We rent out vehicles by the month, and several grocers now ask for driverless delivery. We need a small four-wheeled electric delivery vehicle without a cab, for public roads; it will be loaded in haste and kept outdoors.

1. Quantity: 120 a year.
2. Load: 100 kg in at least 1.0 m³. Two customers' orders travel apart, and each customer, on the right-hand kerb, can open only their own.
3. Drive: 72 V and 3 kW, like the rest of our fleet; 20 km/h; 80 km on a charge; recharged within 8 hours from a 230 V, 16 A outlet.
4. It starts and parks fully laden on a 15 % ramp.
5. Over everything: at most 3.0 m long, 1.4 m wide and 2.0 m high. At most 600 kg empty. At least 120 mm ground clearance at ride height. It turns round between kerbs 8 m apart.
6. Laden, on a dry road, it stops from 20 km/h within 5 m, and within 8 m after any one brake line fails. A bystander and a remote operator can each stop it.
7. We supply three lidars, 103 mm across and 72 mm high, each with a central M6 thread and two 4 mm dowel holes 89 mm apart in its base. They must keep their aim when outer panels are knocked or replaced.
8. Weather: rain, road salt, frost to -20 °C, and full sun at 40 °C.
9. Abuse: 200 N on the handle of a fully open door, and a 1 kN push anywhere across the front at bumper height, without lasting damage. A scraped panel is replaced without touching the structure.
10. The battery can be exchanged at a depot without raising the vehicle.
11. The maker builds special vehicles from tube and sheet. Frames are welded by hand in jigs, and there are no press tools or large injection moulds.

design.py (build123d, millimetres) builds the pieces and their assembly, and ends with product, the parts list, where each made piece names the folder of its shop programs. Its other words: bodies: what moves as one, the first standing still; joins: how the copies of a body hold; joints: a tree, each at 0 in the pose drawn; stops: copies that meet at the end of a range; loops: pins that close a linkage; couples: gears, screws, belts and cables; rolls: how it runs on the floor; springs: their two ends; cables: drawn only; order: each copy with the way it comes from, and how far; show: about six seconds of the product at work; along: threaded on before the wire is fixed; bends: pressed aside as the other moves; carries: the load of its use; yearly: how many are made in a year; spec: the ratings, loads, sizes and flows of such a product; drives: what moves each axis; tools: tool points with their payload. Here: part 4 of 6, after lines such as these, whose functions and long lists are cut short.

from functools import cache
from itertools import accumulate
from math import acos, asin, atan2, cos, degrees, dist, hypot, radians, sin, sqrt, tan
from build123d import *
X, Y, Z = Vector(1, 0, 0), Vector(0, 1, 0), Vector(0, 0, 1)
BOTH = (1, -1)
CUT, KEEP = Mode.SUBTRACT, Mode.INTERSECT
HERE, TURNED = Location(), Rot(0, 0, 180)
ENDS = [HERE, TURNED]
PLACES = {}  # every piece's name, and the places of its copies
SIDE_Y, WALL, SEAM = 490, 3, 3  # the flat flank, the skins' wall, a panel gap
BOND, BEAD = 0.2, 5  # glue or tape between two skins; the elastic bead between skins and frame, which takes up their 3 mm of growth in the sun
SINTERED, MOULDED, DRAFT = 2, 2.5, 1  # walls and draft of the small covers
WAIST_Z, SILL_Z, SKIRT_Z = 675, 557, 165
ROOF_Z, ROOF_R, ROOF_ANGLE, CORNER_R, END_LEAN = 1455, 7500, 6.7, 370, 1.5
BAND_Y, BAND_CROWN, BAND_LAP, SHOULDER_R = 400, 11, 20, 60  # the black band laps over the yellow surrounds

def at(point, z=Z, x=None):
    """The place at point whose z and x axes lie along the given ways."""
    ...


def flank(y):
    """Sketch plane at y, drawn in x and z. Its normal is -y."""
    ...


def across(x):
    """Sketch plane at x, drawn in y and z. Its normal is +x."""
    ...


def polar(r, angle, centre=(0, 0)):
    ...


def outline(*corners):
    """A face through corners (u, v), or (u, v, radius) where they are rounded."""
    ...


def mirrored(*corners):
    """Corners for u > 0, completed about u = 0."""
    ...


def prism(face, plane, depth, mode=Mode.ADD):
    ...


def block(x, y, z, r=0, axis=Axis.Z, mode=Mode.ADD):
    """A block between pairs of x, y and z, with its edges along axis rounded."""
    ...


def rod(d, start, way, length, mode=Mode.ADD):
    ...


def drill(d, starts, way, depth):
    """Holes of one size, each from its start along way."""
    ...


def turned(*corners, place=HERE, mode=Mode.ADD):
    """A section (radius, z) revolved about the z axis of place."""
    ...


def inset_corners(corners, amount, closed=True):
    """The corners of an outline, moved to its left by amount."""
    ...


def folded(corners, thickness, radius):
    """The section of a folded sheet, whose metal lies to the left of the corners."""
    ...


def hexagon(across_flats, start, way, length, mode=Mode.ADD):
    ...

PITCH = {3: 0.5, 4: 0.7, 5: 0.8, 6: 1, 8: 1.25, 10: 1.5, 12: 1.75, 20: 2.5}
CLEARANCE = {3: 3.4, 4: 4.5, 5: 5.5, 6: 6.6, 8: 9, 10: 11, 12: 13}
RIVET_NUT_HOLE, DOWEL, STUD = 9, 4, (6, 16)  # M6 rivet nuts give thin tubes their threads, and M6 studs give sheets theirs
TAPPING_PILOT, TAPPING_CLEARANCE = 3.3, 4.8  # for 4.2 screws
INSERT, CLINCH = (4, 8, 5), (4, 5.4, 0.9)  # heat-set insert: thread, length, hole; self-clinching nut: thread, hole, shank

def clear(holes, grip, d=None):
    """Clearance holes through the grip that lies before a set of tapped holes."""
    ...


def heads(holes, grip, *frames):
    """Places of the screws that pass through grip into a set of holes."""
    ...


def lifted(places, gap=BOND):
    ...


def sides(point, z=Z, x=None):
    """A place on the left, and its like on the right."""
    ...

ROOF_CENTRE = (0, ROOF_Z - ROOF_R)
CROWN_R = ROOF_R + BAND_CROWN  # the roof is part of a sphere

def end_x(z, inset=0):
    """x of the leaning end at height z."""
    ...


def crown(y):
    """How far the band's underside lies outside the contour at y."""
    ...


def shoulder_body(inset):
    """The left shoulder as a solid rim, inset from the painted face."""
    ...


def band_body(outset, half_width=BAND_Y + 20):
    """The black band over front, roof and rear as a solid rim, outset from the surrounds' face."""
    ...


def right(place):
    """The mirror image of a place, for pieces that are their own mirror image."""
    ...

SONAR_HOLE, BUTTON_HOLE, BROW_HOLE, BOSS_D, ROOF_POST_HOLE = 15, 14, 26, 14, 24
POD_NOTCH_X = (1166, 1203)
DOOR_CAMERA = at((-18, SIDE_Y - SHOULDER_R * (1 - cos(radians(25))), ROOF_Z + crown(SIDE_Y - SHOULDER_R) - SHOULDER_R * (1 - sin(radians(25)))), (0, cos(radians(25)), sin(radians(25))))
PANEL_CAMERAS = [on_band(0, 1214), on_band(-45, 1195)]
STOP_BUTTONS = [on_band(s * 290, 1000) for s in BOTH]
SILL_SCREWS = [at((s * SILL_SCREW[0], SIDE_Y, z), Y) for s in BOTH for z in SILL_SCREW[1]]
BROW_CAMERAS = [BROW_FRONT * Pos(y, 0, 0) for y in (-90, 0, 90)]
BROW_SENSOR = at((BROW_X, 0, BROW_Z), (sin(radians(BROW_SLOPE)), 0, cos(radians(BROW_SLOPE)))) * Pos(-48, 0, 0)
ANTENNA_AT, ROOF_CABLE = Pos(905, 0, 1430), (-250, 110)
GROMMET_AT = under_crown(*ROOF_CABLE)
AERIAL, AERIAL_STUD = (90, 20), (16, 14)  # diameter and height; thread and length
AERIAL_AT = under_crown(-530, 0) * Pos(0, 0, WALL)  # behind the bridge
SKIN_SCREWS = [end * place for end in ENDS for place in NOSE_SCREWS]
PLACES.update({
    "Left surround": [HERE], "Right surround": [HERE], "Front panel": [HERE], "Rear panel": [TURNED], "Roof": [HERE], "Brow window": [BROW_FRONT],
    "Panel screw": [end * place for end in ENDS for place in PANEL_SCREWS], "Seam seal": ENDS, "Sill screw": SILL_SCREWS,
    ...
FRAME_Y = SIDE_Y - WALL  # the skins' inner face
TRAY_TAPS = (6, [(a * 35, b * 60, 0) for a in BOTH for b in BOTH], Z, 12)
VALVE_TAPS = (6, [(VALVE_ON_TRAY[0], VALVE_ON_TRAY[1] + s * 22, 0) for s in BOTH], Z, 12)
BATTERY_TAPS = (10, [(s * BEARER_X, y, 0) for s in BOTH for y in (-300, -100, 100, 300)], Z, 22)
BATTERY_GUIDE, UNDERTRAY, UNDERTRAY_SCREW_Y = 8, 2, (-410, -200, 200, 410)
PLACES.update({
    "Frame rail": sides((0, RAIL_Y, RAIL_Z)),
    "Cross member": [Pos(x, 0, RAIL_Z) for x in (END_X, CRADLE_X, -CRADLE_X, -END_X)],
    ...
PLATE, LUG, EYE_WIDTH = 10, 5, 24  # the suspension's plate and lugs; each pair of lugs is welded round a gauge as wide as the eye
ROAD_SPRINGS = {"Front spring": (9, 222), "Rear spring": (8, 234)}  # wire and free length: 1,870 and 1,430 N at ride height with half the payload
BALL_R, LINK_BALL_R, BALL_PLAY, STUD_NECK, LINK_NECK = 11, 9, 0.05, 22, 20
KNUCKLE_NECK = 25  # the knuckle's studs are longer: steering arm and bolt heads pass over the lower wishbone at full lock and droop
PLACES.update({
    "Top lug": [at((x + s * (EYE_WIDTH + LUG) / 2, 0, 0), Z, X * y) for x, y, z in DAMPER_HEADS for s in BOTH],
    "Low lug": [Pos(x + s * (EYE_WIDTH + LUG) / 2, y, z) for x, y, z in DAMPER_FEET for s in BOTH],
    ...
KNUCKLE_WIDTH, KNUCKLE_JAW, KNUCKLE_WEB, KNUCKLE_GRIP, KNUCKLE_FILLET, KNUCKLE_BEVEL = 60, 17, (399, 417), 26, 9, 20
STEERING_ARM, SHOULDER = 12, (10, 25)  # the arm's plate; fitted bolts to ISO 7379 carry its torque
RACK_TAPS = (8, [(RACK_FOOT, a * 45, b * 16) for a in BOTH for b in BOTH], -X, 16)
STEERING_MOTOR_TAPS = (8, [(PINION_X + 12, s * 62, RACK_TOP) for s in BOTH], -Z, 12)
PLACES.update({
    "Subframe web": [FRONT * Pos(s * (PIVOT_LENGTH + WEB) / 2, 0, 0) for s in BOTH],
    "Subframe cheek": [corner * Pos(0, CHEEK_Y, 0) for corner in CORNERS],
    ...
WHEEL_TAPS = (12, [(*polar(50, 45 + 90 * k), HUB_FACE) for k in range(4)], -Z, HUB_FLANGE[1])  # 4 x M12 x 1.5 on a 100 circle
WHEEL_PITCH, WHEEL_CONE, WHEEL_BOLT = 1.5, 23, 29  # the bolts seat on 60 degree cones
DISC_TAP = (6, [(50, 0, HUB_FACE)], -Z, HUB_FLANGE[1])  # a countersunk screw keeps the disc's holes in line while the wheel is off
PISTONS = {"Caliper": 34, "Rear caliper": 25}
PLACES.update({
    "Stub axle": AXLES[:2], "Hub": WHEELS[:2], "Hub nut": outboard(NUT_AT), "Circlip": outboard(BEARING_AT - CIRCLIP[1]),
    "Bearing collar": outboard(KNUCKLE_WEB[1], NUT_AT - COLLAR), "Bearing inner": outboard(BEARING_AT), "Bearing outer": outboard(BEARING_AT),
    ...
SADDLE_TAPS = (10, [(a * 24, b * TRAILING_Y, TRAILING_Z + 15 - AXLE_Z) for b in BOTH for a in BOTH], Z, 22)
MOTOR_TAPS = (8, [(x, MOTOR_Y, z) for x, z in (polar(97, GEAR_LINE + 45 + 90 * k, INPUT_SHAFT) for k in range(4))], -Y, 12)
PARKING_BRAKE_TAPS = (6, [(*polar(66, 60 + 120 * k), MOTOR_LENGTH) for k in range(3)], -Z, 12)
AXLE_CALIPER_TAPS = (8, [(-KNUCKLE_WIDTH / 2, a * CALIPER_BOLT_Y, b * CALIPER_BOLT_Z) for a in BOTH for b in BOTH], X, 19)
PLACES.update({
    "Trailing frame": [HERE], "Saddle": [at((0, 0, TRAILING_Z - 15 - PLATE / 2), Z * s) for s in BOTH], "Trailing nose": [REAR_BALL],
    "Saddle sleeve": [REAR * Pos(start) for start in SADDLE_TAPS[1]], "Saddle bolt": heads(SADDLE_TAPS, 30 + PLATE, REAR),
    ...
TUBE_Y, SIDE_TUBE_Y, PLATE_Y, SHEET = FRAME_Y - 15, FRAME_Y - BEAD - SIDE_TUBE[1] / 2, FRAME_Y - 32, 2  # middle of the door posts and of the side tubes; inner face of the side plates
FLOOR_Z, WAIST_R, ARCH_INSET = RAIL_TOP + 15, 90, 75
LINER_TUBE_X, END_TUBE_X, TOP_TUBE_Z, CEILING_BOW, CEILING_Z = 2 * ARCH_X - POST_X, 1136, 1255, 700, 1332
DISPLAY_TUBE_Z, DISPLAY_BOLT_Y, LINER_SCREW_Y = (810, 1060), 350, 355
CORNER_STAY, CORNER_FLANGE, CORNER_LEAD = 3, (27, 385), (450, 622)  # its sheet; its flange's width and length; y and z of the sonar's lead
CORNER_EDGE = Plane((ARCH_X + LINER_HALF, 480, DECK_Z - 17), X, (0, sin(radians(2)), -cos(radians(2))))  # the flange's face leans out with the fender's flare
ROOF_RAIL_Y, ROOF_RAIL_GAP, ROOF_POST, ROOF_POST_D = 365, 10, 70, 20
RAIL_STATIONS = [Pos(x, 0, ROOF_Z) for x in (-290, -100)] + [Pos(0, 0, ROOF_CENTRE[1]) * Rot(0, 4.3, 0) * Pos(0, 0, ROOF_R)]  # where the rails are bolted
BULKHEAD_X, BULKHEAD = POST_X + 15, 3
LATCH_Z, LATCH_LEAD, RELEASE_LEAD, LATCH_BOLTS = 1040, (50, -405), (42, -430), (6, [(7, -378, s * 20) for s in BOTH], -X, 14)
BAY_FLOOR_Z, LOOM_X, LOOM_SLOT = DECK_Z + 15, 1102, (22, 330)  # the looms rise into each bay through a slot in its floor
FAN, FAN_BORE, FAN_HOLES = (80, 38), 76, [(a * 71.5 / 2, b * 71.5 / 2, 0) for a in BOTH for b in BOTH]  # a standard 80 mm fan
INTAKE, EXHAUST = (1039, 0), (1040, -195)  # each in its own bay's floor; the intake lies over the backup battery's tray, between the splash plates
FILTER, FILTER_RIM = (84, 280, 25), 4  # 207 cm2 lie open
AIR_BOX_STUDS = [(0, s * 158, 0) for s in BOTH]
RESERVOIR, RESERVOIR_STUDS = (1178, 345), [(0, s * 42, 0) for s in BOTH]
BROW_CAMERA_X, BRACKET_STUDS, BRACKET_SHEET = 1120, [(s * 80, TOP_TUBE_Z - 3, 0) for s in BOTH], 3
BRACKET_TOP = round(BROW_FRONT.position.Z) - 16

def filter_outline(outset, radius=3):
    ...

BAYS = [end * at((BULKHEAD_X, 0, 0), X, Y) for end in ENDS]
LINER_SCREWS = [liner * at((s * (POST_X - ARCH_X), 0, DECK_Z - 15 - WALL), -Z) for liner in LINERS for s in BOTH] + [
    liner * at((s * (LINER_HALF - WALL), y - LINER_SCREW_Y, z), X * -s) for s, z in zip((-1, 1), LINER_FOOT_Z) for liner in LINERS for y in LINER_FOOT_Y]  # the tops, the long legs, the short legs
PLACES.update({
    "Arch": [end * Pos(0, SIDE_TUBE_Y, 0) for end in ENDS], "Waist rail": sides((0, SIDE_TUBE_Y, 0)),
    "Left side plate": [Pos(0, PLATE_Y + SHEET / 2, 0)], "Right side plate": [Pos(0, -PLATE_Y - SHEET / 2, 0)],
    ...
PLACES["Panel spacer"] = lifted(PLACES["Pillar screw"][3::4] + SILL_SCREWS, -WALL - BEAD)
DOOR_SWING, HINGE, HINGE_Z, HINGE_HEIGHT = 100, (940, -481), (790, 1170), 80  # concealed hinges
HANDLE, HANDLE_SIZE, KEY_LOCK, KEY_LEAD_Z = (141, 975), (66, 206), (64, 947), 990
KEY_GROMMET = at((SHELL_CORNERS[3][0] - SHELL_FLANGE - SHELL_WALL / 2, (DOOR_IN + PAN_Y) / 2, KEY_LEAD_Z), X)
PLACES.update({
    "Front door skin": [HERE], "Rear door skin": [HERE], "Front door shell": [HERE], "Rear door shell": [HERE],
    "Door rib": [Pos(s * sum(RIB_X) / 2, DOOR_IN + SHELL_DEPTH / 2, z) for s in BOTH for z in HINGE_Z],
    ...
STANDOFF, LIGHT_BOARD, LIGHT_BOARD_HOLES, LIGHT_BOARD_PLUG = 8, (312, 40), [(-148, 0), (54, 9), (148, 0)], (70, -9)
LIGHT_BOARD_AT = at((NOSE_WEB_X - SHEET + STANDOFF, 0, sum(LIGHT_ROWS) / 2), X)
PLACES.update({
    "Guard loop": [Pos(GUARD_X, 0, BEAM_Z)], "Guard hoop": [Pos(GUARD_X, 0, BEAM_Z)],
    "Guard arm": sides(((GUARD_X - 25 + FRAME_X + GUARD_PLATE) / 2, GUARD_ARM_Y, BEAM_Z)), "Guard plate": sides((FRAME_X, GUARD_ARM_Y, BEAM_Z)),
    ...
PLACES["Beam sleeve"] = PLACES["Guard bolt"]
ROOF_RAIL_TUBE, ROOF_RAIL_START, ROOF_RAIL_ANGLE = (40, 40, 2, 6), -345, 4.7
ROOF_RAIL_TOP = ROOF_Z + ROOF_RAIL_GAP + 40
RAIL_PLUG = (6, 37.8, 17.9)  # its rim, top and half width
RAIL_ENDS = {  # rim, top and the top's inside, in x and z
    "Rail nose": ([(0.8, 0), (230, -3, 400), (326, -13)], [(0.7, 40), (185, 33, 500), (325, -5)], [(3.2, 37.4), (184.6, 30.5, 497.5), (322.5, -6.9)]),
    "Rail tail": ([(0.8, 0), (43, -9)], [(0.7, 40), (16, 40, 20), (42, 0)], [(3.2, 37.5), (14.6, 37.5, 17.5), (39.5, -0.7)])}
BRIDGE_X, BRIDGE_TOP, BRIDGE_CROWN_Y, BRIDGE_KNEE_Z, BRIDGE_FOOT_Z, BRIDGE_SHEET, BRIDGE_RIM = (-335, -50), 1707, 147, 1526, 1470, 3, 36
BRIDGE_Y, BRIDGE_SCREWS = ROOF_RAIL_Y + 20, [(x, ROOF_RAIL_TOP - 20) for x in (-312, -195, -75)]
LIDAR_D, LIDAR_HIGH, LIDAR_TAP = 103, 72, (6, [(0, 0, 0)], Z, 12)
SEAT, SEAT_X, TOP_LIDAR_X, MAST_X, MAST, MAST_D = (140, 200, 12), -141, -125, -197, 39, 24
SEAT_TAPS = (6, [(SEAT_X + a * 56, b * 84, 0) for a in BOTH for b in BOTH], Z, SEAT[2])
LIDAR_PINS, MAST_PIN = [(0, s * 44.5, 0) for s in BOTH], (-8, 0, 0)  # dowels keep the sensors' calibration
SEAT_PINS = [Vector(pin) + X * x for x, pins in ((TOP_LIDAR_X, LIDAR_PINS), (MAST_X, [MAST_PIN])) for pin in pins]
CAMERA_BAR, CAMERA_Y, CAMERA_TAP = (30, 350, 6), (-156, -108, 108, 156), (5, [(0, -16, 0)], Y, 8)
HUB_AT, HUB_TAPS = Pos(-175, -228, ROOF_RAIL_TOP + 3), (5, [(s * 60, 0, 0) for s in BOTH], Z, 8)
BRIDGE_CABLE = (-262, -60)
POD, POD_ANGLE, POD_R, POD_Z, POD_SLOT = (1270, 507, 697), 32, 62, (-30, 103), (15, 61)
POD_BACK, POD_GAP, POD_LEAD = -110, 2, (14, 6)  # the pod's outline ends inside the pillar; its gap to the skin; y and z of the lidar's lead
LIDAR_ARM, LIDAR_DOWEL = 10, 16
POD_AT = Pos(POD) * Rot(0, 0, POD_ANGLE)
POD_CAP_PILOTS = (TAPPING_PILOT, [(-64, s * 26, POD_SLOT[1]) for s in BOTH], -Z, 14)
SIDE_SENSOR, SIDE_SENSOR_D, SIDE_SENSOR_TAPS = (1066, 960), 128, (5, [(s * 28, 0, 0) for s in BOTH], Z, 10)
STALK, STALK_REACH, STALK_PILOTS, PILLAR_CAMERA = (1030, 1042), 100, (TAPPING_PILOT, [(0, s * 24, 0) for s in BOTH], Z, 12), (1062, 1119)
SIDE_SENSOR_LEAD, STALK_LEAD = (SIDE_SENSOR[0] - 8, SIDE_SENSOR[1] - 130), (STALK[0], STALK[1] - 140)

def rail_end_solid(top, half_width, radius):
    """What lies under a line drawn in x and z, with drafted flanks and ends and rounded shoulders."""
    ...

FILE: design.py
def rail_end_room(name):
    """The hollow of a rail's end, and all under its rim."""
    rim, outside, inside = RAIL_ENDS[name]
    with BuildPart() as part:
        prism(outline((-60, -60), (rim[-1][0] + 60, -60), (rim[-1][0] + 60, rim[-1][1]), *rim[::-1], (0, RAIL_PLUG[0]), (-60, RAIL_PLUG[0])), flank(60), 120)
        add(rail_end_solid(inside, 20 - MOULDED, 1.5))
        add(rail_end_solid([(MOULDED - 20, RAIL_PLUG[1] - MOULDED), (8, RAIL_PLUG[1] - MOULDED)], RAIL_PLUG[2] - MOULDED, 1.5))
    return part.part


def rail_end(name):
    """A plug for the rail, with its tapered nose, open below: x runs out of the rail's end, z up from its underside."""
    with BuildPart() as part:
        add(rail_end_solid(RAIL_ENDS[name][1], 20, 4))
        add(rail_end_solid([(-20, RAIL_PLUG[1]), (2, RAIL_PLUG[1])], RAIL_PLUG[2], 4))
        add(rail_end_room(name), mode=CUT)
    return part.part


def make_rail_nose():
    return rail_end("Rail nose")


def make_rail_tail():
    return rail_end("Rail tail")


def bridge_corners(inset=0):
    """The bridge's outside, from its left foot over the top."""
    half = [(BRIDGE_Y + BRIDGE_SHEET, BRIDGE_FOOT_Z), (BRIDGE_Y + BRIDGE_SHEET, BRIDGE_KNEE_Z), (BRIDGE_CROWN_Y, BRIDGE_TOP)]
    return inset_corners(mirrored(*half), inset, False)


def make_bridge():
    with BuildPart() as part:
        prism(folded(bridge_corners(), BRIDGE_SHEET, 4), across(BRIDGE_X[0]), BRIDGE_X[1] - BRIDGE_X[0])
        drill(CLEARANCE[6], [(x, -BRIDGE_Y - 5, z) for x, z in BRIDGE_SCREWS], Y, 2 * BRIDGE_Y + 10)
        drill(CLEARANCE[6], [(x, y, BRIDGE_TOP) for x, y, z in SEAT_TAPS[1]], -Z, BRIDGE_SHEET)
        drill(18, [(x, 0, BRIDGE_TOP) for x in (TOP_LIDAR_X, MAST_X)], -Z, BRIDGE_SHEET)
        drill(22, [(*BRIDGE_CABLE, BRIDGE_TOP)], -Z, BRIDGE_SHEET)
    return part.part


def make_bridge_face():
    """The rim at the bridge's front and back."""
    foot, (knee, crown_) = ROOF_RAIL_TOP + 3.5, bridge_corners(BRIDGE_SHEET)[1:3]
    inner = bridge_corners(BRIDGE_RIM)[2]
    toe = inner[0] + (inner[1] - foot) * (knee[0] - crown_[0]) / (crown_[1] - knee[1])
    with BuildPart() as part:
        prism(outline(*mirrored((*inner, 10), (toe, foot), (knee[0], foot), (*knee, 4), (*crown_, 4))), across(-BRIDGE_SHEET / 2), BRIDGE_SHEET)
    return part.part


def make_bridge_deck():
    """Lies across the rails, under the bridge."""
    with BuildPart() as part:
        block((BRIDGE_X[0] + 4, BRIDGE_X[1] - 4), (1 - BRIDGE_Y, BRIDGE_Y - 1), (0, 3), 6)
        drill(CLEARANCE[8], [(station.position.X, s * ROOF_RAIL_Y, 0) for station in RAIL_STATIONS[:2] for s in BOTH], Z, 3)
        drill(CLEARANCE[5], [(HUB_AT.position.X + x, HUB_AT.position.Y, 0) for x, y, z in HUB_TAPS[1]], Z, 3)
        drill(22, [(*ROOF_CABLE, 0)], Z, 3)
    return part.part


def make_sensor_hub():
    with BuildPart() as part:
        block((-80, 80), (-62, 62), (0, 72), 8)
        rod(16, (-40, 62, 36), Y, 12)
        drill(*HUB_TAPS)
    return part.part


def make_sensor_seat():
    with BuildPart() as part:
        block((SEAT_X - SEAT[0] / 2, SEAT_X + SEAT[0] / 2), (-SEAT[1] / 2, SEAT[1] / 2), (0, SEAT[2]), 14)
        drill(*SEAT_TAPS)
        drill(CLEARANCE[6], [(x, 0, 0) for x in (TOP_LIDAR_X, MAST_X)], Z, SEAT[2])
        drill(DOWEL, SEAT_PINS, Z, SEAT[2])
    return part.part


def make_mast():
    with BuildPart() as part:
        rod(MAST_D, (0, 0, 0), Z, MAST)
        drill(6, [(0, 0, 0)], Z, MAST)
        for z, way in ((0, Z), (MAST, -Z)):
            drill(DOWEL + 0.05, [Vector(MAST_PIN) + Z * z], way, 7)
    return part.part


def make_camera_bar():
    width, length, height = CAMERA_BAR
    with BuildPart() as part:
        block((-width / 2, width / 2), (-length / 2, length / 2), (0, height))
        drill(CLEARANCE[5], [(0, y, 0) for y in CAMERA_Y], Z, height)
        drill(CLEARANCE[6], [(0, 0, 0)], Z, height)
        drill(DOWEL, [MAST_PIN], Z, height)
    return part.part


def make_camera():
    """It looks along z; y is up."""
    with BuildPart() as part:
        block((-16, 16), (-16, 16), (-14, 14), 4)
        turned((0, 14), (8, 14), (8, 17), (6, 17), (6, 16.5), (0, 17))
        drill(*CAMERA_TAP)
    return part.part


def make_button_camera():
    with BuildPart() as part:
        turned((0, -18), (BUTTON_HOLE / 2 - 0.05, -18), (BUTTON_HOLE / 2 - 0.05, 0), (14, 0), (12, 14, 5), (0, 15))
    return part.part


def make_lidar():
    r = LIDAR_D / 2
    with BuildPart() as part:
        turned((0, 0), (r, 0), (r, 17), (r - 1, 17), (r - 1, 57), (r, 57), (r, LIDAR_HIGH, 4), (0, LIDAR_HIGH))
        drill(*LIDAR_TAP)
        drill(DOWEL + 0.1, LIDAR_PINS, Z, 6)
    return part.part


def pod_outline(inset=0):
    """Round at the lidar, and running back to the pillar."""
    nose = POD_R - 12 - inset
    return outline(*inset_corners([(POD_R, -POD_R, nose), (POD_R, POD_R, nose), (-30, POD_R, 60), (POD_BACK, 42), (POD_BACK, -42), (-30, -POD_R, 60)], inset))


def lidar_arm_outline(outset=0):
    """From the side plate, round the arch and through the surround to the lidar; in x and y."""
    (x, y), (near, far), r = POD[:2], POD_NOTCH_X, LIDAR_D / 2 - 1
    arch, outer = end_x(POD[2] - WALL - LIDAR_ARM, ARCH_INSET - 15), FRAME_Y - BEAD - 1
    corners = [(arch - 46, PLATE_Y - 30, 6), (arch + 9, PLATE_Y - 30, 20), (far - 3, y - 38, 20), (x, y - 38), (x - 25, y + 43), (near + 6, outer, 10), (arch, outer), (arch, PLATE_Y), (arch - 46, PLATE_Y)]
    with BuildSketch() as sketch:
        add(outline(*inset_corners(corners, -outset)))
        with Locations((x, y)):
            Circle(r + outset)
    return sketch.sketch.face()


def make_lidar_arm():
    """Welded to side plate and arch. The lidar is dowelled and screwed to it, and the pod is only its cover."""
    with BuildPart() as part:
        prism(lidar_arm_outline(), Plane.XY.offset(-LIDAR_ARM / 2), LIDAR_ARM)
        drill(CLEARANCE[6], [(*POD[:2], -LIDAR_ARM / 2)], Z, LIDAR_ARM)
        drill(DOWEL, [(*tuple((POD_AT * Pos(pin)).position)[:2], -LIDAR_ARM / 2) for pin in LIDAR_PINS], Z, LIDAR_ARM)
    return part.part


def make_left_pod():
    """The pod's foot and back, shaped to the surround. It drops over the lidar's arm."""
    with BuildPart() as hollow:
        prism(pod_outline(SINTERED), Plane.XY.offset(POD_Z[0] + SINTERED), POD_SLOT[0] - POD_Z[0] - 2 * SINTERED)
        fillet(hollow.edges().group_by(Axis.Z)[0], 5 - SINTERED)
        block((POD_BACK + 8, -54 - SINTERED), (SINTERED - 40, 40 - SINTERED), (0, POD_SLOT[1] - SINTERED), 3.5)
        drill(2 * (SHOULDER_R + POD_GAP) + 11, [(-dist(POD[:2], POD_PILLAR), 0, POD_Z[0])], Z, POD_Z[1])
        drill(LIDAR_D + 1 + 2 * SINTERED, [(0, 0, -WALL)], Z, POD_SLOT[0] + WALL)  # the lidar's cup
        drill(10, *POD_CAP_PILOTS[1:3], 17)  # screw bosses
    with BuildPart() as part:
        prism(pod_outline(), Plane.XY.offset(POD_Z[0]), POD_SLOT[0] - POD_Z[0])
        fillet(part.edges().group_by(Axis.Z)[0], 5)
        block((POD_BACK, -54), (-40, 40), (POD_SLOT[0], POD_SLOT[1]), 6)
        add(hollow.part, mode=CUT)
        block((-120, -66), (-70, 70), (POD_Z[0], WAIST_Z + 2 - POD[2]), mode=CUT)  # clears the fender
        add(POD_AT.inverse() * shoulder_body(-POD_GAP), mode=CUT)
        drill(LIDAR_D + 1, [(0, 0, 0)], Z, POD_SLOT[1])
        add(POD_AT.inverse() * Solid.extrude(Plane.XY.offset(POD[2] - WALL) * lidar_arm_outline(1), Z * POD_Z[0]), mode=CUT)
        clear(LIDAR_TAP, WALL)
        drill(DOWEL + 0.5, LIDAR_PINS, -Z, WALL)
        drill(*POD_CAP_PILOTS)
        drill(10, [(-45, *POD_LEAD)], -X, 60)
        drill(8, [(-74, -40, POD_SLOT[1] - 9)], Y, 2 * SINTERED)  # vent
    return part.part


def make_right_pod():
    return mirror(make_left_pod(), Plane.XZ)


def drafted(d, start, height, mode=Mode.ADD):
    """A cone that widens upward by the draft."""
    add(Pos(start) * Solid.make_cone(d / 2, d / 2 + height * tan(radians(DRAFT)), height), mode=mode)


def pod_cap_body(inset):
    """The cap as a solid, inset from its outside, with the wells for its screws."""
    height = POD_Z[1] - POD_SLOT[1]
    with BuildPart() as part:
        prism(pod_outline(inset), Plane.XY.offset(POD_SLOT[1]), height - inset)
        draft(part.faces().filter_by(Axis.Z, reverse=True), Plane.XY.offset(POD_SLOT[1]), 2 * DRAFT)
        fillet(part.edges().group_by(Axis.Z)[-1], 9 - inset)
        drafted(2 * (SHOULDER_R + inset) + 7, (-dist(POD[:2], POD_PILLAR), 0, POD_SLOT[1]), height, CUT)
        for x, y, z in POD_CAP_PILOTS[1]:
            drafted(9 + 2 * inset, (x, y, z + MOULDED - inset), height, CUT)
    return part.part


def make_pod_cap():
    with BuildPart() as part:
        add(pod_cap_body(0))
        add(pod_cap_body(MOULDED), mode=CUT)
        clear(POD_CAP_PILOTS, MOULDED, TAPPING_CLEARANCE)
    return part.part


def on_pillar(z):
    """The place on the front left shoulder that faces the pod."""
    hub = Vector(end_x(z, SHOULDER_R - crown(SIDE_Y - SHOULDER_R)), SIDE_Y - SHOULDER_R, z)
    way = Vector(*polar(1, POD_ANGLE), sin(radians(END_LEAN)) * cos(radians(POD_ANGLE)))
    return at(hub + Vector(*polar(SHOULDER_R, POD_ANGLE)), way)


def make_side_sensor():
    with BuildPart() as part:
        turned((0, 0), (SIDE_SENSOR_D / 2 - 6, 0), (SIDE_SENSOR_D / 2, 8), (SIDE_SENSOR_D / 2, 28, 8), (44, 28), (42, 26), (0, 30))
        rod(14, (SIDE_SENSOR_D / 2 - 2, 0, 16), X, 16)  # capped service plug
        drill(*SIDE_SENSOR_TAPS)
    return part.part


def make_camera_stalk():
    """z is out of the pillar, y up; the camera stands on its shelf."""
    with BuildPart() as part:
        block((-17, 17), (-35, 35), (0, 14), 12)
        block((-12, 12), (-24, -10), (14, STALK_REACH), 5)
        block((-16, 16), (-24, -10), (STALK_REACH - 16, STALK_REACH + 16), 6, Axis.Y)
        drill(*STALK_PILOTS)
        drill(CLEARANCE[5], [(0, -24, STALK_REACH)], Y, 14)
    return part.part


def plinth_room():
    """The plinth's hollow, and the roof that it stands on."""
    with BuildPart() as part:
        turned((0, 0), (6, 0), (6, -WALL), (70.3, -WALL), (103, -56), (0, -56))
        add(ANTENNA_AT.inverse() * band_body(2 * BOND + WALL))
        block((-140, 140), (-140, 140), (-110, 0), mode=KEEP)
    return part.part


def make_antenna_plinth():
    with BuildPart() as part:
        turned((0, 0), (72, 0, 4), (106.5, -56), (0, -56))
        add(plinth_room(), mode=CUT)
    return part.part


def make_antenna():
    with BuildPart() as part:
        turned((0, 0), (70, 0), (70, 7), (42, 21, 70), (0, 21))
    return part.part


def make_aerial():
    """For the router and the radio stop: a low dome on a sealing pad, whose three leads leave through its stud."""
    (d, height), (stud, length) = AERIAL, AERIAL_STUD
    with BuildPart() as part:
        turned((0, -length), (stud / 2, -length), (stud / 2, 0), (d / 2, 0), (d / 2 - 3, height, 10), (0, height))
    return part.part


def make_aerial_nut():
    with BuildPart() as part:
        hexagon(22, (0, 0, 0), Z, 4)
        drill(AERIAL_STUD[0], [(0, 0, 0)], Z, 4)
    return part.part


def through_roof(post):
    """Where a post passes the roof's underside, square to the roof."""
    centre, way = Vector(0, 0, ROOF_CENTRE[1]), Plane(post).z_dir
    start = post.position - centre
    along = sqrt(start.dot(way) ** 2 - start.length ** 2 + (CROWN_R + BOND) ** 2) - start.dot(way)
    return at(post.position + way * along, start + way * along)


POD_PILLAR = tuple((on_pillar(POD[2] + POD_SLOT[1]) * Pos(0, 0, -SHOULDER_R)).position)[:2]
PODS = [POD_AT, right(POD_AT)]
SEAT_AT = Pos(0, 0, BRIDGE_TOP)
MAST_AT, TOP_LIDAR_AT = (SEAT_AT * Pos(x, 0, SEAT[2]) for x in (MAST_X, TOP_LIDAR_X))
BAR_CAMERAS = [MAST_AT * Pos(0, y, MAST + CAMERA_BAR[2] + 16) * Rot(0, 0, angle) * at((0, 0, 0), X, Y) for y, angle in zip(CAMERA_Y, (-90, 0, 0, 90))]
SIDE_SENSORS = sides((SIDE_SENSOR[0], SIDE_Y, SIDE_SENSOR[1]), Y)
STALKS = [at((-STALK[0], s * SIDE_Y, STALK[1]), Y * s, X * -s) for s in BOTH]
DRIVING_CAMERAS = [at((BROW_CAMERA_X, place.position.Y, BRACKET_TOP + 16), X, Y) for place in BROW_CAMERAS]
STALK_CAMERAS = [stalk * Pos(0, 6, STALK_REACH) * Rot(0, -90 * s, 0) for stalk, s in zip(STALKS, BOTH)]
RAIL_NOSE_AT = Pos(0, 0, ROOF_CENTRE[1]) * Rot(0, ROOF_RAIL_ANGLE, 0) * Pos(0, 0, ROOF_R + ROOF_RAIL_GAP)
PLACES.update({
    "Roof rail": sides((0, ROOF_RAIL_Y, 0)), "Rail nose": [Pos(0, s * ROOF_RAIL_Y, 0) * RAIL_NOSE_AT for s in BOTH],
    "Rail tail": sides((ROOF_RAIL_START, ROOF_RAIL_Y, ROOF_RAIL_TOP - 40), Z, -X),
    "Rail bolt": [station * Pos(0, s * ROOF_RAIL_Y, ROOF_RAIL_GAP + 40 + deck) for s in BOTH for station, deck in zip(RAIL_STATIONS, (3, 3, 0))],
    "Bridge": [HERE], "Bridge face": [Pos(x + s * BRIDGE_SHEET / 2, 0, 0) for x, s in zip(BRIDGE_X, BOTH)], "Bridge deck": [Pos(0, 0, ROOF_RAIL_TOP)],
    "Bridge screw": [at((x, s * (BRIDGE_Y + BRIDGE_SHEET), z), Y * s) for s in BOTH for x, z in BRIDGE_SCREWS],
    "Sensor hub": [HUB_AT], "Sensor hub screw": heads(HUB_TAPS, 3, HUB_AT),
    "Sensor seat": [SEAT_AT], "Seat screw": heads(SEAT_TAPS, BRIDGE_SHEET, SEAT_AT), "Mast": [MAST_AT], "Camera bar": [MAST_AT * Pos(0, 0, MAST)],
    "Mast screw": heads(LIDAR_TAP, SEAT[2], MAST_AT, TOP_LIDAR_AT) + [MAST_AT * Pos(0, 0, MAST + CAMERA_BAR[2])],
    "Camera": BAR_CAMERAS + STALK_CAMERAS + DRIVING_CAMERAS, "Brow camera screw": heads(CAMERA_TAP, BRACKET_SHEET, *DRIVING_CAMERAS),
    "Bar camera screw": heads(CAMERA_TAP, CAMERA_BAR[2], *BAR_CAMERAS), "Stalk camera screw": heads(CAMERA_TAP, 14, *STALK_CAMERAS),
    "Button camera": lifted([DOOR_CAMERA, right(DOOR_CAMERA), *PANEL_CAMERAS, TURNED * PANEL_CAMERAS[0]]) + [BROW_SENSOR] + sides((-PILLAR_CAMERA[0], SIDE_Y, PILLAR_CAMERA[1]), Y),
    "Lidar": [*PODS, TOP_LIDAR_AT], "Lidar screw": heads(LIDAR_TAP, WALL + LIDAR_ARM, *PODS), "Left pod": PODS[:1], "Right pod": PODS[1:], "Pod cap": PODS,
    "Pod cap screw": heads(POD_CAP_PILOTS, MOULDED, *PODS),
    "Lidar arm": [at((0, 0, POD[2] - WALL - LIDAR_ARM / 2), Z * s) for s in BOTH], "Lidar dowel": [pod * Pos(Vector(pin) + Z * (5 - LIDAR_DOWEL)) for pod in PODS for pin in LIDAR_PINS],
    "Side sensor": SIDE_SENSORS, "Side sensor screw": heads(SIDE_SENSOR_TAPS, WALL, *SIDE_SENSORS),
    "Camera stalk": STALKS, "Stalk screw": heads(STALK_PILOTS, WALL, *STALKS),
    "Antenna plinth": [ANTENNA_AT], "Antenna": [ANTENNA_AT],
    "Aerial": [AERIAL_AT], "Aerial nut": [AERIAL_AT * at((0, 0, -WALL), -Z)],
    "Rail sleeve": [station * Pos(0, s * ROOF_RAIL_Y, ROOF_RAIL_GAP + 40) for s in BOTH for station in RAIL_STATIONS],
    "Screw collar": SKIN_SCREWS + LINER_SCREWS,
    "Dowel": [SEAT_AT * Pos(pin + Z * (SEAT[2] - 5)) for pin in SEAT_PINS] + [MAST_AT * Pos(Vector(MAST_PIN) + Z * (MAST - 5))],
    "Roof grommet": [GROMMET_AT], "Post grommet": [through_roof(post) for post in PLACES["Roof post"]],
    "Blind grommet": [Pos(s * LATCH_LEAD[0], -LATCH_LEAD[1], CEILING_Z - SHEET / 2) for s in BOTH],
    "Grommet": [Pos(*ROOF_CABLE, ROOF_RAIL_TOP), Pos(*BRIDGE_CABLE, BRIDGE_TOP - BRIDGE_SHEET)],
    "Lead grommet": [at((HINGE[0], -PLATE_Y - SHEET / 2, KEY_LEAD_Z - 60), -Y), BAYS[0] * Pos(20 - PLATE_Y, KEY_LEAD_Z - 60, BULKHEAD / 2),
                     *(Pos(s * x, y, z) for (x, y), z in ((LATCH_LEAD, CEILING_Z - SHEET / 2), (RELEASE_LEAD, FLOOR_Z + 15 + SHEET / 2)) for s in BOTH),
                     *(place for x, z in (SIDE_SENSOR_LEAD, (-STALK_LEAD[0], STALK_LEAD[1])) for place in sides((x, SIDE_Y - WALL / 2, z), Y)), KEY_GROMMET,
                     *(end * place for end in ENDS for place in sides((CORNER_EDGE.origin.X + CORNER_STAY / 2, *CORNER_LEAD), X))],
})

# ---------------------------------------------------------------- equipment in the bays
UNITS = {  # place across and up the bulkhead; width, height and depth; whether it has cooling fins; plugs along its lower edge. All are sealed to IP65 or better
    "Computer": ((0, 965), (300, 200, 88), True, 18), "Router": ((285, 1175), (130, 80, 40), False, 3), "Network switch": ((305, 945), (140, 110, 45), False, 7),
    "Distribution box": ((-200, 1175), (280, 80, 55), False, 11), "Stop relay": ((80, 1175), (160, 80, 55), False, 9), "Isolator": ((300, 790), (160, 60, 45), False, 7),
    "Controller case": ((-300, 945), (188, 128, 30), False, 0),
    "Inverter": ((0, 860), (230, 180, 80), True, 13), "Contactor": ((-240, 900), (100, 80, 72), False, 3), "Fuse box": ((-255, 1070), (240, 120, 60), False, 13),
    "Converter": ((20, 1140), (200, 130, 66), True, 3), "Charger": ((275, 900), (180, 230, 84), True, 3), "Rear hub": ((275, 1190), (200, 80, 45), False, 8)}
FRONT_UNITS, REAR_UNITS = list(UNITS)[:7], list(UNITS)[7:]
EAR, FOOT = 22, 6  # the units' fixing ears: reach and thickness
CONTROLLER_SIZE, CONTROLLER_HOLES, BOARD = (160, 100), [(a * 74, b * 44) for a in (1, 0, -1) for b in BOTH], 1.6
CASE, CASE_BOSS, LID = UNITS["Controller case"][1], 10, 3
CASE_TAPS = (3, [(x, y, CASE_BOSS) for x, y in CONTROLLER_HOLES], -Z, 7)
LID_TAPS = (4, [(a * (CASE[0] / 2 - 7), b * (CASE[1] / 2 - 7), CASE[2]) for a in BOTH for b in BOTH], -Z, 12)
HEADERS, HEADER_SHROUD, HEADER_HIGH = {"Black header": (-36, -30), "Grey header": (36, -30)}, (44, 22), 36  # sealed, 23 ways; each colour has its own key
CONTROLLER_PLUGS = {name: (HEADERS[header][0] + 5 * (k - (len(names) - 1) / 2), HEADERS[header][1]) for header, names in zip(HEADERS, (
    ("supply", "front lamps", "rear lamps", "light board", "front latch", "rear latch"),
    ("stop relay", "drive bus", "chassis bus", "computer bus", "sonars", "reader", "key"))) for k, name in enumerate(names)}

FILTER_PLAY, FILTER_SLOT, AIR_BOX_TOP, VANES = 0.5, (18, 18 + FILTER[2]), 73, (14, 2)  # the slot's floor and roof; the vanes' pitch and width
BLOWER_INSERTS = (INSERT[2], [(x, y, AIR_BOX_TOP) for x, y, z in FAN_HOLES], -Z, INSERT[1] + 2)
COVER_INSERTS = (INSERT[2], [(s * 28, -FILTER[1] / 2 - FILTER_PLAY - SINTERED, FILTER_SLOT[1] + 10) for s in BOTH], Y, INSERT[1] + 2)
DISPLAY = (660, 330, 34)
DISPLAY_SCREWS = [(a * DISPLAY_BOLT_Y, b * (DISPLAY_TUBE_Z[1] - DISPLAY_TUBE_Z[0]) / 2, 0) for a in BOTH for b in BOTH]


def unit_studs(name):
    place, (width, height, depth), finned, count = UNITS[name]
    return [(s * (width + EAR) / 2, y, 0) for s in BOTH for y in ((height / 2 - 14, 14 - height / 2) if finned else (0,))]


def bay_studs(names):
    return [(UNITS[name][0][0] + x, UNITS[name][0][1] + y, 0) for name in names for x, y, z in unit_studs(name)]


def unit_plugs(name):
    place, (width, height, depth), finned, count = UNITS[name]
    return [((k - (count - 1) / 2) * min(36, (width - 20) / count), -height / 2, 22) for k in range(count)]


def ears(holes, thickness=FOOT):
    for x, y, z in holes:
        block((x - EAR / 2 - 12 * (x > 0), x + EAR / 2 + 12 * (x < 0)), (y - 12, y + 12), (0, thickness), 5)
    drill(CLEARANCE[6], holes, Z, thickness)


def make_unit(name):
    place, (width, height, depth), finned, count = UNITS[name]
    with BuildPart() as part:
        block((-width / 2, width / 2), (-height / 2, height / 2), (0, depth - 22 * finned), 8)
        for x in range(12, width - 10, 12) if finned else ():
            block((x - width / 2 - 1.5, x - width / 2 + 1.5), (6 - height / 2, height / 2 - 6), (depth - 22, depth))
        for plug in unit_plugs(name):
            rod(15, plug, -Y, 14)
        ears(unit_studs(name))
    return part.part


def make_controller_case():
    """The seal in its rim is left out"""
    width, height, depth = CASE
    with BuildPart() as part:
        add(make_unit("Controller case"))
        block((4 - width / 2, width / 2 - 4), (4 - height / 2, height / 2 - 4), (WALL, depth), 4, mode=CUT)
        for d, holes in ((8, CASE_TAPS), (12, LID_TAPS)):
            for x, y, z in holes[1]:
                rod(d, (x, y, 0), Z, z)
            drill(*holes)
    return part.part


def make_controller_lid():
    (width, height, depth), (length, breadth) = CASE, (size / 2 + 0.3 for size in HEADER_SHROUD)
    with BuildPart() as part:
        block((-width / 2, width / 2), (-height / 2, height / 2), (depth, depth + LID), 8)
        clear(LID_TAPS, LID)
        for x, y in HEADERS.values():
            block((x - length, x + length), (y - breadth, y + breadth), (depth, depth + LID), 4.3, mode=CUT)
    return part.part


def make_header(key):
    """Its flange seals under the lid. Its pins are left out"""
    (length, breadth), flange = (size / 2 for size in HEADER_SHROUD), CASE[2] - CASE_BOSS - BOARD
    with BuildPart() as part:
        block((-length, length), (-breadth, breadth), (0, HEADER_HIGH), 4)
        block((-length - 4, length + 4), (-breadth - 4, breadth + 4), (flange - 4, flange), 6)
        block((2 - length, length - 2), (2 - breadth, breadth - 2), (flange + LID, HEADER_HIGH), 2, mode=CUT)
        block((key - 1, key + 1), (breadth - 4, breadth - 1), (flange + LID, HEADER_HIGH))
    return part.part


def make_controller_board():
    with BuildPart() as part:
        block(*[(-size / 2, size / 2) for size in CONTROLLER_SIZE], (0, BOARD), 3)
        drill(3.2, [(x, y, 0) for x, y in CONTROLLER_HOLES], Z, BOARD)
    return part.part


def make_display():
    """Four screws from the front take it off, and lay the bay open."""
    width, height, depth = DISPLAY
    with BuildPart() as part:
        block((-width / 2, width / 2), (-height / 2, height / 2), (0, depth), 6)
        block((10 - width / 2, width / 2 - 10), (10 - height / 2, height / 2 - 10), (depth - 1, depth), mode=CUT)
        rod(18, (0, 0, 0), -Z, 12)
        ears(DISPLAY_SCREWS, WALL)
    return part.part


def make_blower():
    """It blows along z; the exhaust fan has the same frame, and stands on its head. The impeller is left out"""
    (size, height), r = FAN, FAN_BORE / 2
    with BuildPart() as part:
        block((-size / 2, size / 2), (-size / 2, size / 2), (0, height), 4)
        drill(FAN_BORE, [(0, 0, 0)], Z, height)
        rod(34, (0, 0, 4), Z, height - 6)  # motor
        block((-r - 1, r + 1), (-2, 2), (height - 12, height - 2))  # its struts
        for y in range(-30, 31, 10):  # finger guards
            chord = sqrt((r + 1) ** 2 - y * y)
            for z in (0, height - 2):
                block((-chord, chord), (y - 1, y + 1), (z, z + 2))
        drill(CLEARANCE[4], FAN_HOLES, Z, height)
    return part.part


def make_air_box():
    """From the floor up: slanted vanes, which catch drops and shed them back; the filter, which slides out to the right; and the chamber under the blower."""
    (x, y), (low, high), (pitch, vane) = (size / 2 + FILTER_PLAY for size in FILTER[:2]), FILTER_SLOT, VANES
    rise = low - SINTERED
    with BuildPart() as part:
        prism(filter_outline(FILTER_PLAY + SINTERED), Plane.XY, AIR_BOX_TOP)
        block((-x, x), (-y, y), (0, AIR_BOX_TOP - SINTERED), 1, mode=CUT)
        for z in (low - SINTERED, high):  # ledges under and over the filter's rim
            prism(filter_outline(FILTER_PLAY + 1), Plane.XY.offset(z), SINTERED)
            prism(filter_outline(-FILTER_RIM), Plane.XY.offset(z), SINTERED, CUT)
        for foot in range(pitch - round(y), round(y) - rise, pitch):
            prism(outline((foot, 0), (foot + vane, 0), (foot + vane + rise, rise), (foot + rise, rise)), across(-x), 2 * x)
        block((-x, x), (-y - SINTERED, 1 - y), FILTER_SLOT, mode=CUT)
        for s in BOTH:
            block((-12, 12), (s * (y + 1), s * (AIR_BOX_STUDS[0][1] + EAR / 2)), (0, FOOT))
        drill(CLEARANCE[6], AIR_BOX_STUDS, Z, FOOT)
        for d, starts, way, depth in (BLOWER_INSERTS, COVER_INSERTS):
            for start in starts:
                rod(2 * d + 1, start, way, depth + SINTERED)
        drill(FAN_BORE, [(0, 0, AIR_BOX_TOP)], -Z, SINTERED)
        drill(*BLOWER_INSERTS)
        drill(*COVER_INSERTS)
    return part.part


def make_air_filter():
    """The cover bears on its grip. Its pleats are left out"""
    with BuildPart() as part:
        prism(filter_outline(0, 1), Plane.XY, FILTER[2])
        block((-20, 20), (COVER_INSERTS[1][0][1], -FILTER[1] / 2), (FILTER_RIM, FILTER[2] - FILTER_RIM))
    return part.part


def make_filter_cover():
    (low, high), (x, y, z) = FILTER_SLOT, COVER_INSERTS[1][0]
    with BuildPart() as part:
        block((-FILTER[0] / 2 - SINTERED, FILTER[0] / 2 + SINTERED), (y - SHEET, y), (low - 4, z + 8), 3, Axis.Y)
        drill(CLEARANCE[4], COVER_INSERTS[1], -Y, SHEET)
    return part.part


def make_reservoir():
    """It stands behind the front panel, where it is read and filled."""
    reach = RESERVOIR_STUDS[0][1] + EAR / 2
    with BuildPart() as part:
        block((-18, 18), (-30, 30), (0, 58), 8)
        block((-12, 12), (-reach, reach), (0, FOOT), 5)
        rod(34, (0, 0, 58), Z, 14)  # cap, with the level switch
        rod(10, (-18, 0, 24), -X, 12)
        drill(CLEARANCE[6], RESERVOIR_STUDS, Z, FOOT)
    return part.part


def make_stop_button():
    with BuildPart() as part:
        turned((0, -48), (10, -48), (10, -16), (11, -16), (11, 0), (15, 0), (15, 8), (8, 8), (8, 14), (20, 16), (20, 24), (10, 29, 20), (0, 29))
    return part.part


def make_stop_ring():
    with BuildPart() as part:
        turned((11, 0), (15, 0), (15, 7), (11, 7))
    return part.part


PLACES.update({name: [BAYS[name in REAR_UNITS] * Pos(*UNITS[name][0], BULKHEAD)] for name in UNITS})
CASE_AT = PLACES["Controller case"][0]
CONTROLLER_AT = CASE_AT * Pos(0, 0, CASE_BOSS)
DISPLAY_AT = at((END_TUBE_X + 15, 0, sum(DISPLAY_TUBE_Z) / 2), X)
BOARD_POSTS = [LIGHT_BOARD_AT * Pos(x, y, 0) for x, y in LIGHT_BOARD_HOLES]
AIR_BOX_AT, RESERVOIR_AT, EXHAUST_AT = (end * Pos(*centre, BAY_FLOOR_Z + SHEET) for end, centre in ((HERE, INTAKE), (HERE, RESERVOIR), (TURNED, EXHAUST)))
FANS = [AIR_BOX_AT * Pos(0, 0, AIR_BOX_TOP), EXHAUST_AT * at((0, 0, FAN[1]), -Z)]
UNIT_STUDS = {end: [bay * Pos(stud) for stud in bay_studs(names)] for end, bay, names in zip(("Front", "Rear"), BAYS, (FRONT_UNITS, REAR_UNITS))}
CAMERA_STUDS = [BAYS[0] * Pos(stud) for stud in BRACKET_STUDS]
FLOOR_FEET = [place * Pos(stud) for place, studs in ((AIR_BOX_AT, AIR_BOX_STUDS), (RESERVOIR_AT, RESERVOIR_STUDS)) for stud in studs]
PLACES.update({
    **{f"{end} stud": studs for end, studs in UNIT_STUDS.items()}, **{f"{end} unit nut": lifted(studs, BULKHEAD + FOOT) for end, studs in UNIT_STUDS.items()},
    "Bracket stud": CAMERA_STUDS, "Bracket nut": lifted(CAMERA_STUDS, BULKHEAD + BRACKET_SHEET),
    "Air box": [AIR_BOX_AT], "Air filter": lifted([AIR_BOX_AT], FILTER_SLOT[0]), "Filter cover": [AIR_BOX_AT], "Filter screw": heads(COVER_INSERTS, SHEET, AIR_BOX_AT),
    "Insert": heads(BLOWER_INSERTS, 0, AIR_BOX_AT) + heads(COVER_INSERTS, 0, AIR_BOX_AT), "Clinch nut": [EXHAUST_AT * at((x, y, -SHEET), -Z) for x, y, z in FAN_HOLES],
    "Blower": FANS[:1], "Exhaust fan": FANS[1:], "Fan screw": [foot * Pos(x, y, FAN[1]) for foot in (FANS[0], EXHAUST_AT) for x, y, z in FAN_HOLES],
    "Reservoir": [RESERVOIR_AT], "Floor stud": lifted(FLOOR_FEET, -SHEET), "Floor stud nut": lifted(FLOOR_FEET, FOOT),
    "Controller board": [CONTROLLER_AT], "Controller screw": heads(CASE_TAPS, BOARD, CASE_AT), "Controller lid": [CASE_AT], "Lid screw": heads(LID_TAPS, LID, CASE_AT),
    **{name: [CONTROLLER_AT * Pos(x, y, BOARD)] for name, (x, y) in HEADERS.items()},
    "Standoff": lifted(BOARD_POSTS, -STANDOFF), "Board screw": lifted(BOARD_POSTS, BOARD),
    "Display": [DISPLAY_AT], "Display screw": [DISPLAY_AT * Pos(x, y, WALL) for x, y, z in DISPLAY_SCREWS],
    "Stop button": [TURNED * place for place in STOP_BUTTONS], "Stop ring": [TURNED * place * at((0, 0, -WALL - 0.05), -Z) for place in STOP_BUTTONS],
})
PLACES["Rivet nut"] = [
    *(place * Pos(0, 0, -WALL - BEAD * (k % 4 == 3)) for k, place in enumerate(PLACES["Pillar screw"])), *lifted(LINER_SCREWS[:8], -WALL), *lifted(SILL_SCREWS, -WALL - BEAD),
    *lifted(PLACES["Display screw"] + PLACES["Bridge screw"], -WALL), *lifted(PLACES["Undertray screw"], -UNDERTRAY), *lifted(LINER_SCREWS[8:], -WALL)]


# ---------------------------------------------------------------- pieces
YELLOW, BLACK, GLOSS_BLACK, BARE = "#ecdc50 paint", "#1c1d1f paint", "#101216 plastic", "aluminium"
S235, S355, TUBE_ALLOY, SHEET_ALLOY = "mild steel S235", "structural steel S355", "aluminium 6061-T6", "aluminium 5052-H32"
# Every screw in a tapped hole is set with medium thread locker; so is every panel nut, and all other nuts lock themselves.
SOCKET_SCREWS = {
    "Eye bolt": (10, 50), "Pivot bolt": (12, 190), "Rack screw": (8, 20), "Steering motor screw": (8, 20), "Caliper screw": (8, 30), "Tray screw": (6, 12),
    "Ball joint screw": (8, 16), "Motor screw": (8, 20), "Parking brake screw": (6, 65), "Stand bolt": (8, 50), "Hinge post screw": (6, 12), "Striker screw": (6, 20), "Latch bolt": (6, 25),
    "Radar screw": (5, 10), "Charge socket screw": (6, 12), "Lamp screw": (6, 12), "Sensor hub screw": (5, 10), "Seat screw": (6, 12), "Mast screw": (6, 20), "Bar camera screw": (5, 12),
    "Brow camera screw": (5, 10), "Stalk camera screw": (5, 20), "Lidar screw": (6, 20), "Side sensor screw": (5, 10), "Board screw": (3, 6), "Controller screw": (3, 6), "Earth bolt": (6, 16),
    "Hatch hinge screw": (5, 12), "Fan screw": (4, 45)}
BUTTON_SCREWS = {"Skin screw": (6, 16), "Hinge door screw": (6, 16), "Rail bolt": (8, 55), "Display screw": (6, 16), "Undertray screw": (6, 16), "Lid screw": (4, 12),
                 "Pillar screw": (6, 20), "Liner screw": (6, 16), "Sill screw": (6, 20), "Bridge screw": (6, 16), "Stay screw": (6, 16), "Cam screw": (4, 8), "Filter screw": (4, 10)}
COUNTERSUNK_SCREWS = {"Disc screw": (6, 12)}
BOLTS = {"Battery bolt": (10, 60), "Subframe bolt": (12, 90), "Saddle bolt": (10, 60), "Floor bolt": (8, 120), "Guard bolt": (10, 50)}
TAPPING_SCREWS = {"Panel screw": 16, "Stalk screw": 13, "Pod cap screw": 16}
LOCK_NUTS = {"Eye nut": 10, "Subframe nut": 12, "Pivot bolt nut": 12, "Ball nut": 12, "Tie nut": 12, "Hub nut": 20, "Pivot nut": 12, "Rod nut": 10, "Floor nut": 8, "Latch nut": 6, "Shoulder nut": 8,
             "Earth nut": 6, "Front unit nut": 6, "Rear unit nut": 6, "Bracket nut": 6, "Floor stud nut": 6}
STUDS = ("Front stud", "Rear stud", "Bracket stud", "Floor stud")
BEADS = {"Surround bead": 180, "Fender bead": 45, "Sill bead": 55, "Cover bead": 90, "Cover foot bead": 35, "Corner bead A": 40, "Corner bead B": 40}  # grams


def made(material, finish, *names):
    return {name: {"folder": name.lower().replace(" ", "_"), "material": material, "finish": finish} for name in names}


def bought(title, finish, material, grams, *threads, **words):
    return {"bought": title, "finish": finish, "material": material, "grams": grams, **({"threads": [t for more in threads for t in more]} if threads else {}), **words}


def plain(vector):
    return [round(v, 3) + 0.0 for v in vector]


def tapped(*sets, pitch=None):
    return [{"male": False, "d": d, "pitch": pitch or PITCH[d], "from": plain(start), "to": plain(Vector(start) + way * depth)} for d, starts, way, depth in sets for start in starts]


def thread(male, d, pitch, start, end):
    return [{"male": male, "d": d, "pitch": pitch, "from": [0, 0, start], "to": [0, 0, end]}]


def stud_thread(d, neck, grip):
    return thread(True, d, PITCH[d], neck + grip - 2, neck + grip + 1.4 * d)


DAMPER, BALL_JOINT, AXLE_JOINT = "coil-over damper 350 mm, stroke 68, with ball eyes and rubber stops", "sealed flange ball joint M12 with hexagon socket", "sealed flange ball joint M12 with hexagon socket, short stud"
RACK, STEERING_MOTOR = "steering rack with pinion, end stops, tie rods and clamped gaiters, stroke 150", "steering gear motor 12 V 300 W, worm 18 to 1, with driver and angle sensor, CAN"
TRANSAXLE, TRACTION_MOTOR = "transaxle gearbox 12 to 1 with differential and half shafts", "permanent-magnet motor 72 V 3 kW, 12 Nm, 45 Nm peak, with resolver"
WHEEL, LATERAL_ROD = "alloy wheel 17 x 3.5 with tyre 110/50-17", "lateral rod 490 mm with two ball joints M10"
DOOR_HINGE, LATCH = "concealed hinge with stop at 100 degrees", "cinching latch with reversing motor 12 V 2 A, door switch, inside release and wire release"
HEADLAMP, TAIL_LAMP = "round LED headlamp 12 V 15 W with amber indicator ring 3 W", "round LED tail and stop lamp 12 V 4 W with amber indicator 3 W and reflector"
PIVOT_BUSH, WHEEL_BEARING = "bonded rubber bush 12 x 32 x 44 with flange", "sealed double-row taper roller wheel bearing 25 x 52 x 43"
STOP_BUTTON, KEY = "emergency stop button 22 mm, normally closed, 12 V 6 A", "key switch 19 mm, double-D, that releases the latches"
FLAP_HINGE, CAM_LOCK = "concealed gooseneck hinge with stop at 90 degrees", "quarter-turn key lock 19 mm, double-D"
SIDE_PLATES = ("Left side plate", "Right side plate")
UNIT_TITLES = {
    "Computer": ("finned GPU computer 12 V 150 W with satellite and inertial receiver and four CAN ports", 7000), "Router": ("cellular router 12 V 8 W with two antenna sockets", 500),
    "Network switch": ("network switch 12 V, 45 W with what it feeds", 500), "Distribution box": ("distribution box 12 V 100 A with keyed main relay and fuses of 60 A to 3 A", 900),
    "Isolator": ("battery isolator 12 V 100 A: ideal diode with fault signal, and two fused outputs of 5 A on its input side", 550),
    "Stop relay": ("latching safety relay 12 V with radio stop and its antenna socket, watchdog and delayed 40 A contacts", 600), "Rear hub": ("rear interface box 12 V 10 W for cameras and sonars, Ethernet", 700),
    "Inverter": ("traction inverter 72 V 150 A with precharge input and drivers for contactor and brake, CAN", 4000), "Contactor": ("main contactor 200 A, coil 12 V 0.7 A", 600),
    "Fuse box": ("fuse box with minus bars: 72 V 150 A, 30 A, 25 A and 5 A; 12 V 100 A and two of 5 A", 1100), "Converter": ("converter 72 V to 12 V 1 kW", 2500),
    "Charger": ("isolated charger 230 V to 72 V 1.5 kW with input fuse and drive interlock", 4500)}

PIECES = {
    **made("ABS", YELLOW, "Left surround", "Right surround", "Fender A", "Fender B", "Right sill", "Nose", "Tail", "Pod cap"),
    **made("ASA", GLOSS_BLACK, "Roof", "Rear panel", "Nose insert", "Tail insert"),
    **made("ABS", "light grey plastic", "Screw boss"),
    **made("PC", GLOSS_BLACK, "Front panel", "Brow window"),  # dark-tinted and see-through for display and cameras
    **made("PP", "black plastic", "Arch liner"),
    **made("ABS", BLACK, "Rail nose", "Rail tail", "Antenna plinth"),
    **made("PA12", BLACK, "Handle", "Camera stalk"),
    **made("PA12", YELLOW, "Left pod", "Right pod", "Left fender cap", "Right fender cap", "Sonar holder"),
    **made("PA12", "grey plastic", "Air box"),
    **made(S235, BLACK, "Cross member", "Outrigger", "Hanger", "Sill tube", "Bearer", "Bearer sleeve", "Battery guide", "Drop tube", "Bumper beam", "Body stand", "Tray", "Liner bracket",
           "Pivot tube", "Nose bracket", "Nose post", "Charge plate", "Guard loop", "Guard hoop", "Guard arm", "Beam sleeve", "Outrigger sleeve", "Subframe sleeve", "Saddle sleeve"),
    **made(S355, BLACK, "Stand cap", "Top lug", "Low lug", "Subframe web", "Subframe cheek", "Subframe foot", "Lower wishbone", "Upper wishbone", "Steering arm", "Saddle", "Trailing nose", "Pivot bracket",
           "Rod hanger", "Guard plate", "Frame rail", "Cradle tube", "Trailing frame"),
    **made(S355, "zinc steel", "Pivot spacer"),
    **made("alloy steel 42CrMo4", "blackened steel", "Stub axle"),
    **made("steel C45", "blackened steel", "Hub", "Bearing collar"),
    **made("spring steel", BLACK, *ROAD_SPRINGS),
    **made("aluminium 7075-T6", BLACK, "Knuckle"),
    **made(TUBE_ALLOY, YELLOW, "Arch", "Waist rail", "Door post", "Skirt post", "Cross tube", "Floor tube", "Deck tube", "Display tube", "Roof post", "Deck sleeve", "Lidar arm"),
    **made(TUBE_ALLOY, BLACK, "Roof rail", "Rail sleeve", "Sensor seat", "Mast", "Camera bar"),
    **made(TUBE_ALLOY, BARE, "Hinge strap", "Striker block", "Stay block", "Door rib"),
    **made(SHEET_ALLOY, YELLOW, *SIDE_PLATES, "Lamp plate", "Front door skin", "Rear door skin", "Left cover", "Left sill", "Hatch", "Front pillar panel", "Rear pillar panel",
           "Corner stay A", "Corner stay B", "Splash plate"),
    **made(SHEET_ALLOY, BLACK, "Undertray", "Bridge", "Bridge face", "Bridge deck", "Camera bracket"),
    **made(SHEET_ALLOY, BARE, "Floor", "Ceiling", "Divider", "Shelf", "Front bulkhead", "Rear bulkhead", "Front bay floor", "Rear bay floor", "Controller lid", "Filter cover",
           "Front door shell", "Rear door shell"),
    **made("FR4", "green plastic", "Controller board", "Light board"),
    "Battery": bought("lithium battery 72 V 120 Ah with protection, thermistors, main fuse, cut-off relay and insulation monitor, IP67", "dark grey paint", "aluminium", 90000, tapped(BATTERY_TAPS)),
    "Backup battery": bought("lithium iron phosphate module 12 V 20 Ah, 100 A steady and 200 A for 10 s, with protection, thermistor and M6 inserts", "black plastic", "ABS", 3200, tapped(TRAY_TAPS)),
    "Damper body": bought(DAMPER, BLACK, "steel", 950, thread(True, 40, 1.5, 60, 150)),
    "Damper rod": bought(DAMPER, "chrome", "steel", 480),
    "Damper ball": bought(DAMPER, "chrome", "steel", 30),
    "Spring seat": bought("spring seat M40 x 1.5 with locking screw", BARE, "aluminium", 90, thread(False, 40, 1.5, -10, 6)),
    "Bump stop": bought(DAMPER, "black rubber", "rubber", 25),
    "Rebound stop": bought(DAMPER, "black rubber", "rubber", 6),
    "Pivot bush": bought(PIVOT_BUSH, "black rubber", "steel", 65),
    "Pivot core": bought(PIVOT_BUSH, "zinc steel", "steel", 68),
    "Pivot shim": bought("shim ring DIN 988 13 x 19 x 1", "zinc steel", "steel", 1),
    "Tube plug": bought("ribbed plug for tube 40 x 40 x 2", "black plastic", "HDPE", 8),
    "Rail plug": bought("ribbed plug for tube 60 x 40 x 2", "black plastic", "HDPE", 12),
    "Stand shim": bought("slotted body shim 3 mm", "zinc steel", "steel", 14),
    "Body washer": bought("hardened washer DIN 6340 M8", "zinc steel", "steel", 11),
    "Battery washer": bought("wide washer ISO 7093 M10", "zinc steel", "steel", 12),
    "Panel spacer": bought("spacer 14 x 6.6 x 5", BARE, "aluminium", 2),
    "Wheel bolt": bought("wheel bolt M12 x 1.5 with 60 degree cone, class 10.9", "blackened steel", "steel", 55, thread(True, WHEEL_TAPS[0], WHEEL_PITCH, -10, -WHEEL_BOLT)),
    "Ball housing": bought(BALL_JOINT, "zinc steel", "steel", 230),
    "Ball stud": bought(BALL_JOINT, "zinc steel", "steel", 95, stud_thread(12, KNUCKLE_NECK, KNUCKLE_GRIP)),
    "Pivot housing": bought(AXLE_JOINT, "zinc steel", "steel", 230),
    "Pivot stud": bought(AXLE_JOINT, "zinc steel", "steel", 80, stud_thread(12, STUD_NECK, PLATE)),
    "Shoulder bolt": bought("shoulder screw ISO 7379 10 x 25, M8", "blackened steel", "steel", 29, thread(True, 8, PITCH[8], -SHOULDER[1], -SHOULDER[1] - 13)),
    "Rack housing": bought(RACK, BARE, "aluminium", 900, tapped(RACK_TAPS, STEERING_MOTOR_TAPS)),
    "Rack bar": bought(RACK, "steel", "steel", 900),
    "Rack pinion": bought(RACK, "steel", "steel", 110),
    "Gaiter": bought(RACK, "black rubber", "TPE", 40),
    "Gaiter clamp": bought(RACK, "steel", "stainless steel 304", 7),
    "Gaiter clip": bought(RACK, "steel", "stainless steel 304", 3),
    "Tie rod": bought(RACK, BLACK, "steel", 350),
    "Tie stud": bought(RACK, "zinc steel", "steel", 80, stud_thread(12, STUD_NECK, STEERING_ARM)),
    "Steering motor": bought(STEERING_MOTOR, BARE, "aluminium", 3600),
    "Steering output": bought(STEERING_MOTOR, "steel", "steel", 500),
    "Bearing inner": bought(WHEEL_BEARING, "steel", "steel", 170),
    "Bearing outer": bought(WHEEL_BEARING, "steel", "steel", 190),
    "Circlip": bought("circlip DIN 472 52 x 2", "blackened steel", "spring steel", 9, flexible=True),
    "Brake disc": bought("brake disc 220 mm, 4 x 100", "#55565a paint", "cast iron", 2100),
    **{name: bought(f"hydraulic brake caliper with {PISTONS[name]} mm piston and pads", "#b0241e paint", "aluminium", grams) for name, grams in zip(PISTONS, (1300, 1200))},
    "Brake valve": bought("brake combination valve for a front/rear split: rear pressure cut to a quarter above 15 bar, bypass on front failure", BARE, "aluminium", 320, tapped(VALVE_TAPS)),
    "Brake actuator": bought("electric tandem master cylinder 12 V 250 W, 80 bar, with driver, CAN and hard-wired stop input", BARE, "aluminium", 4200, tapped(TRAY_TAPS)),
    "Wheel": bought(WHEEL, "#17181a paint", "aluminium", 6200),
    "Tyre": bought(WHEEL, "black rubber", "rubber", 4300),
    "Lateral rod": bought(LATERAL_ROD, BLACK, "steel", 750),
    "Rod stud": bought(LATERAL_ROD, "zinc steel", "steel", 50, stud_thread(10, LINK_NECK, PLATE)),
    "Transaxle": bought(TRANSAXLE, "#3a3c40 paint", "steel", 17000, tapped(SADDLE_TAPS, MOTOR_TAPS, AXLE_CALIPER_TAPS)),
    "Half shaft": bought(TRANSAXLE, "blackened steel", "steel", 3300, tapped(WHEEL_TAPS, pitch=WHEEL_PITCH), tapped(DISC_TAP)),
    "Differential": bought(TRANSAXLE, "steel", "steel", 4800),
    "Middle shaft": bought(TRANSAXLE, "steel", "steel", 1900),
    "Input pinion": bought(TRANSAXLE, "steel", "steel", 400),
    "Traction motor": bought(TRACTION_MOTOR, BLACK, "aluminium", 13000, tapped(PARKING_BRAKE_TAPS)),
    "Traction rotor": bought(TRACTION_MOTOR, "steel", "steel", 6500),
    "Parking brake": bought("spring-applied brake size 12, 32 Nm, 12 V 40 W", "zinc steel", "steel", 3400),
    "Reservoir": bought("brake fluid reservoir 0.1 l with two chambers and level switch", "white plastic", "PP", 150),
    "Blower": bought("axial intake fan 80 x 38 mm 12 V 30 W, 40 l/s at 130 Pa, with finger guards, IP68", "black plastic", "PA6", 230),
    "Exhaust fan": bought("axial exhaust fan 80 x 38 mm 12 V 15 W, 38 l/s at 40 Pa, with finger guards, IP68", "black plastic", "PA6", 230),
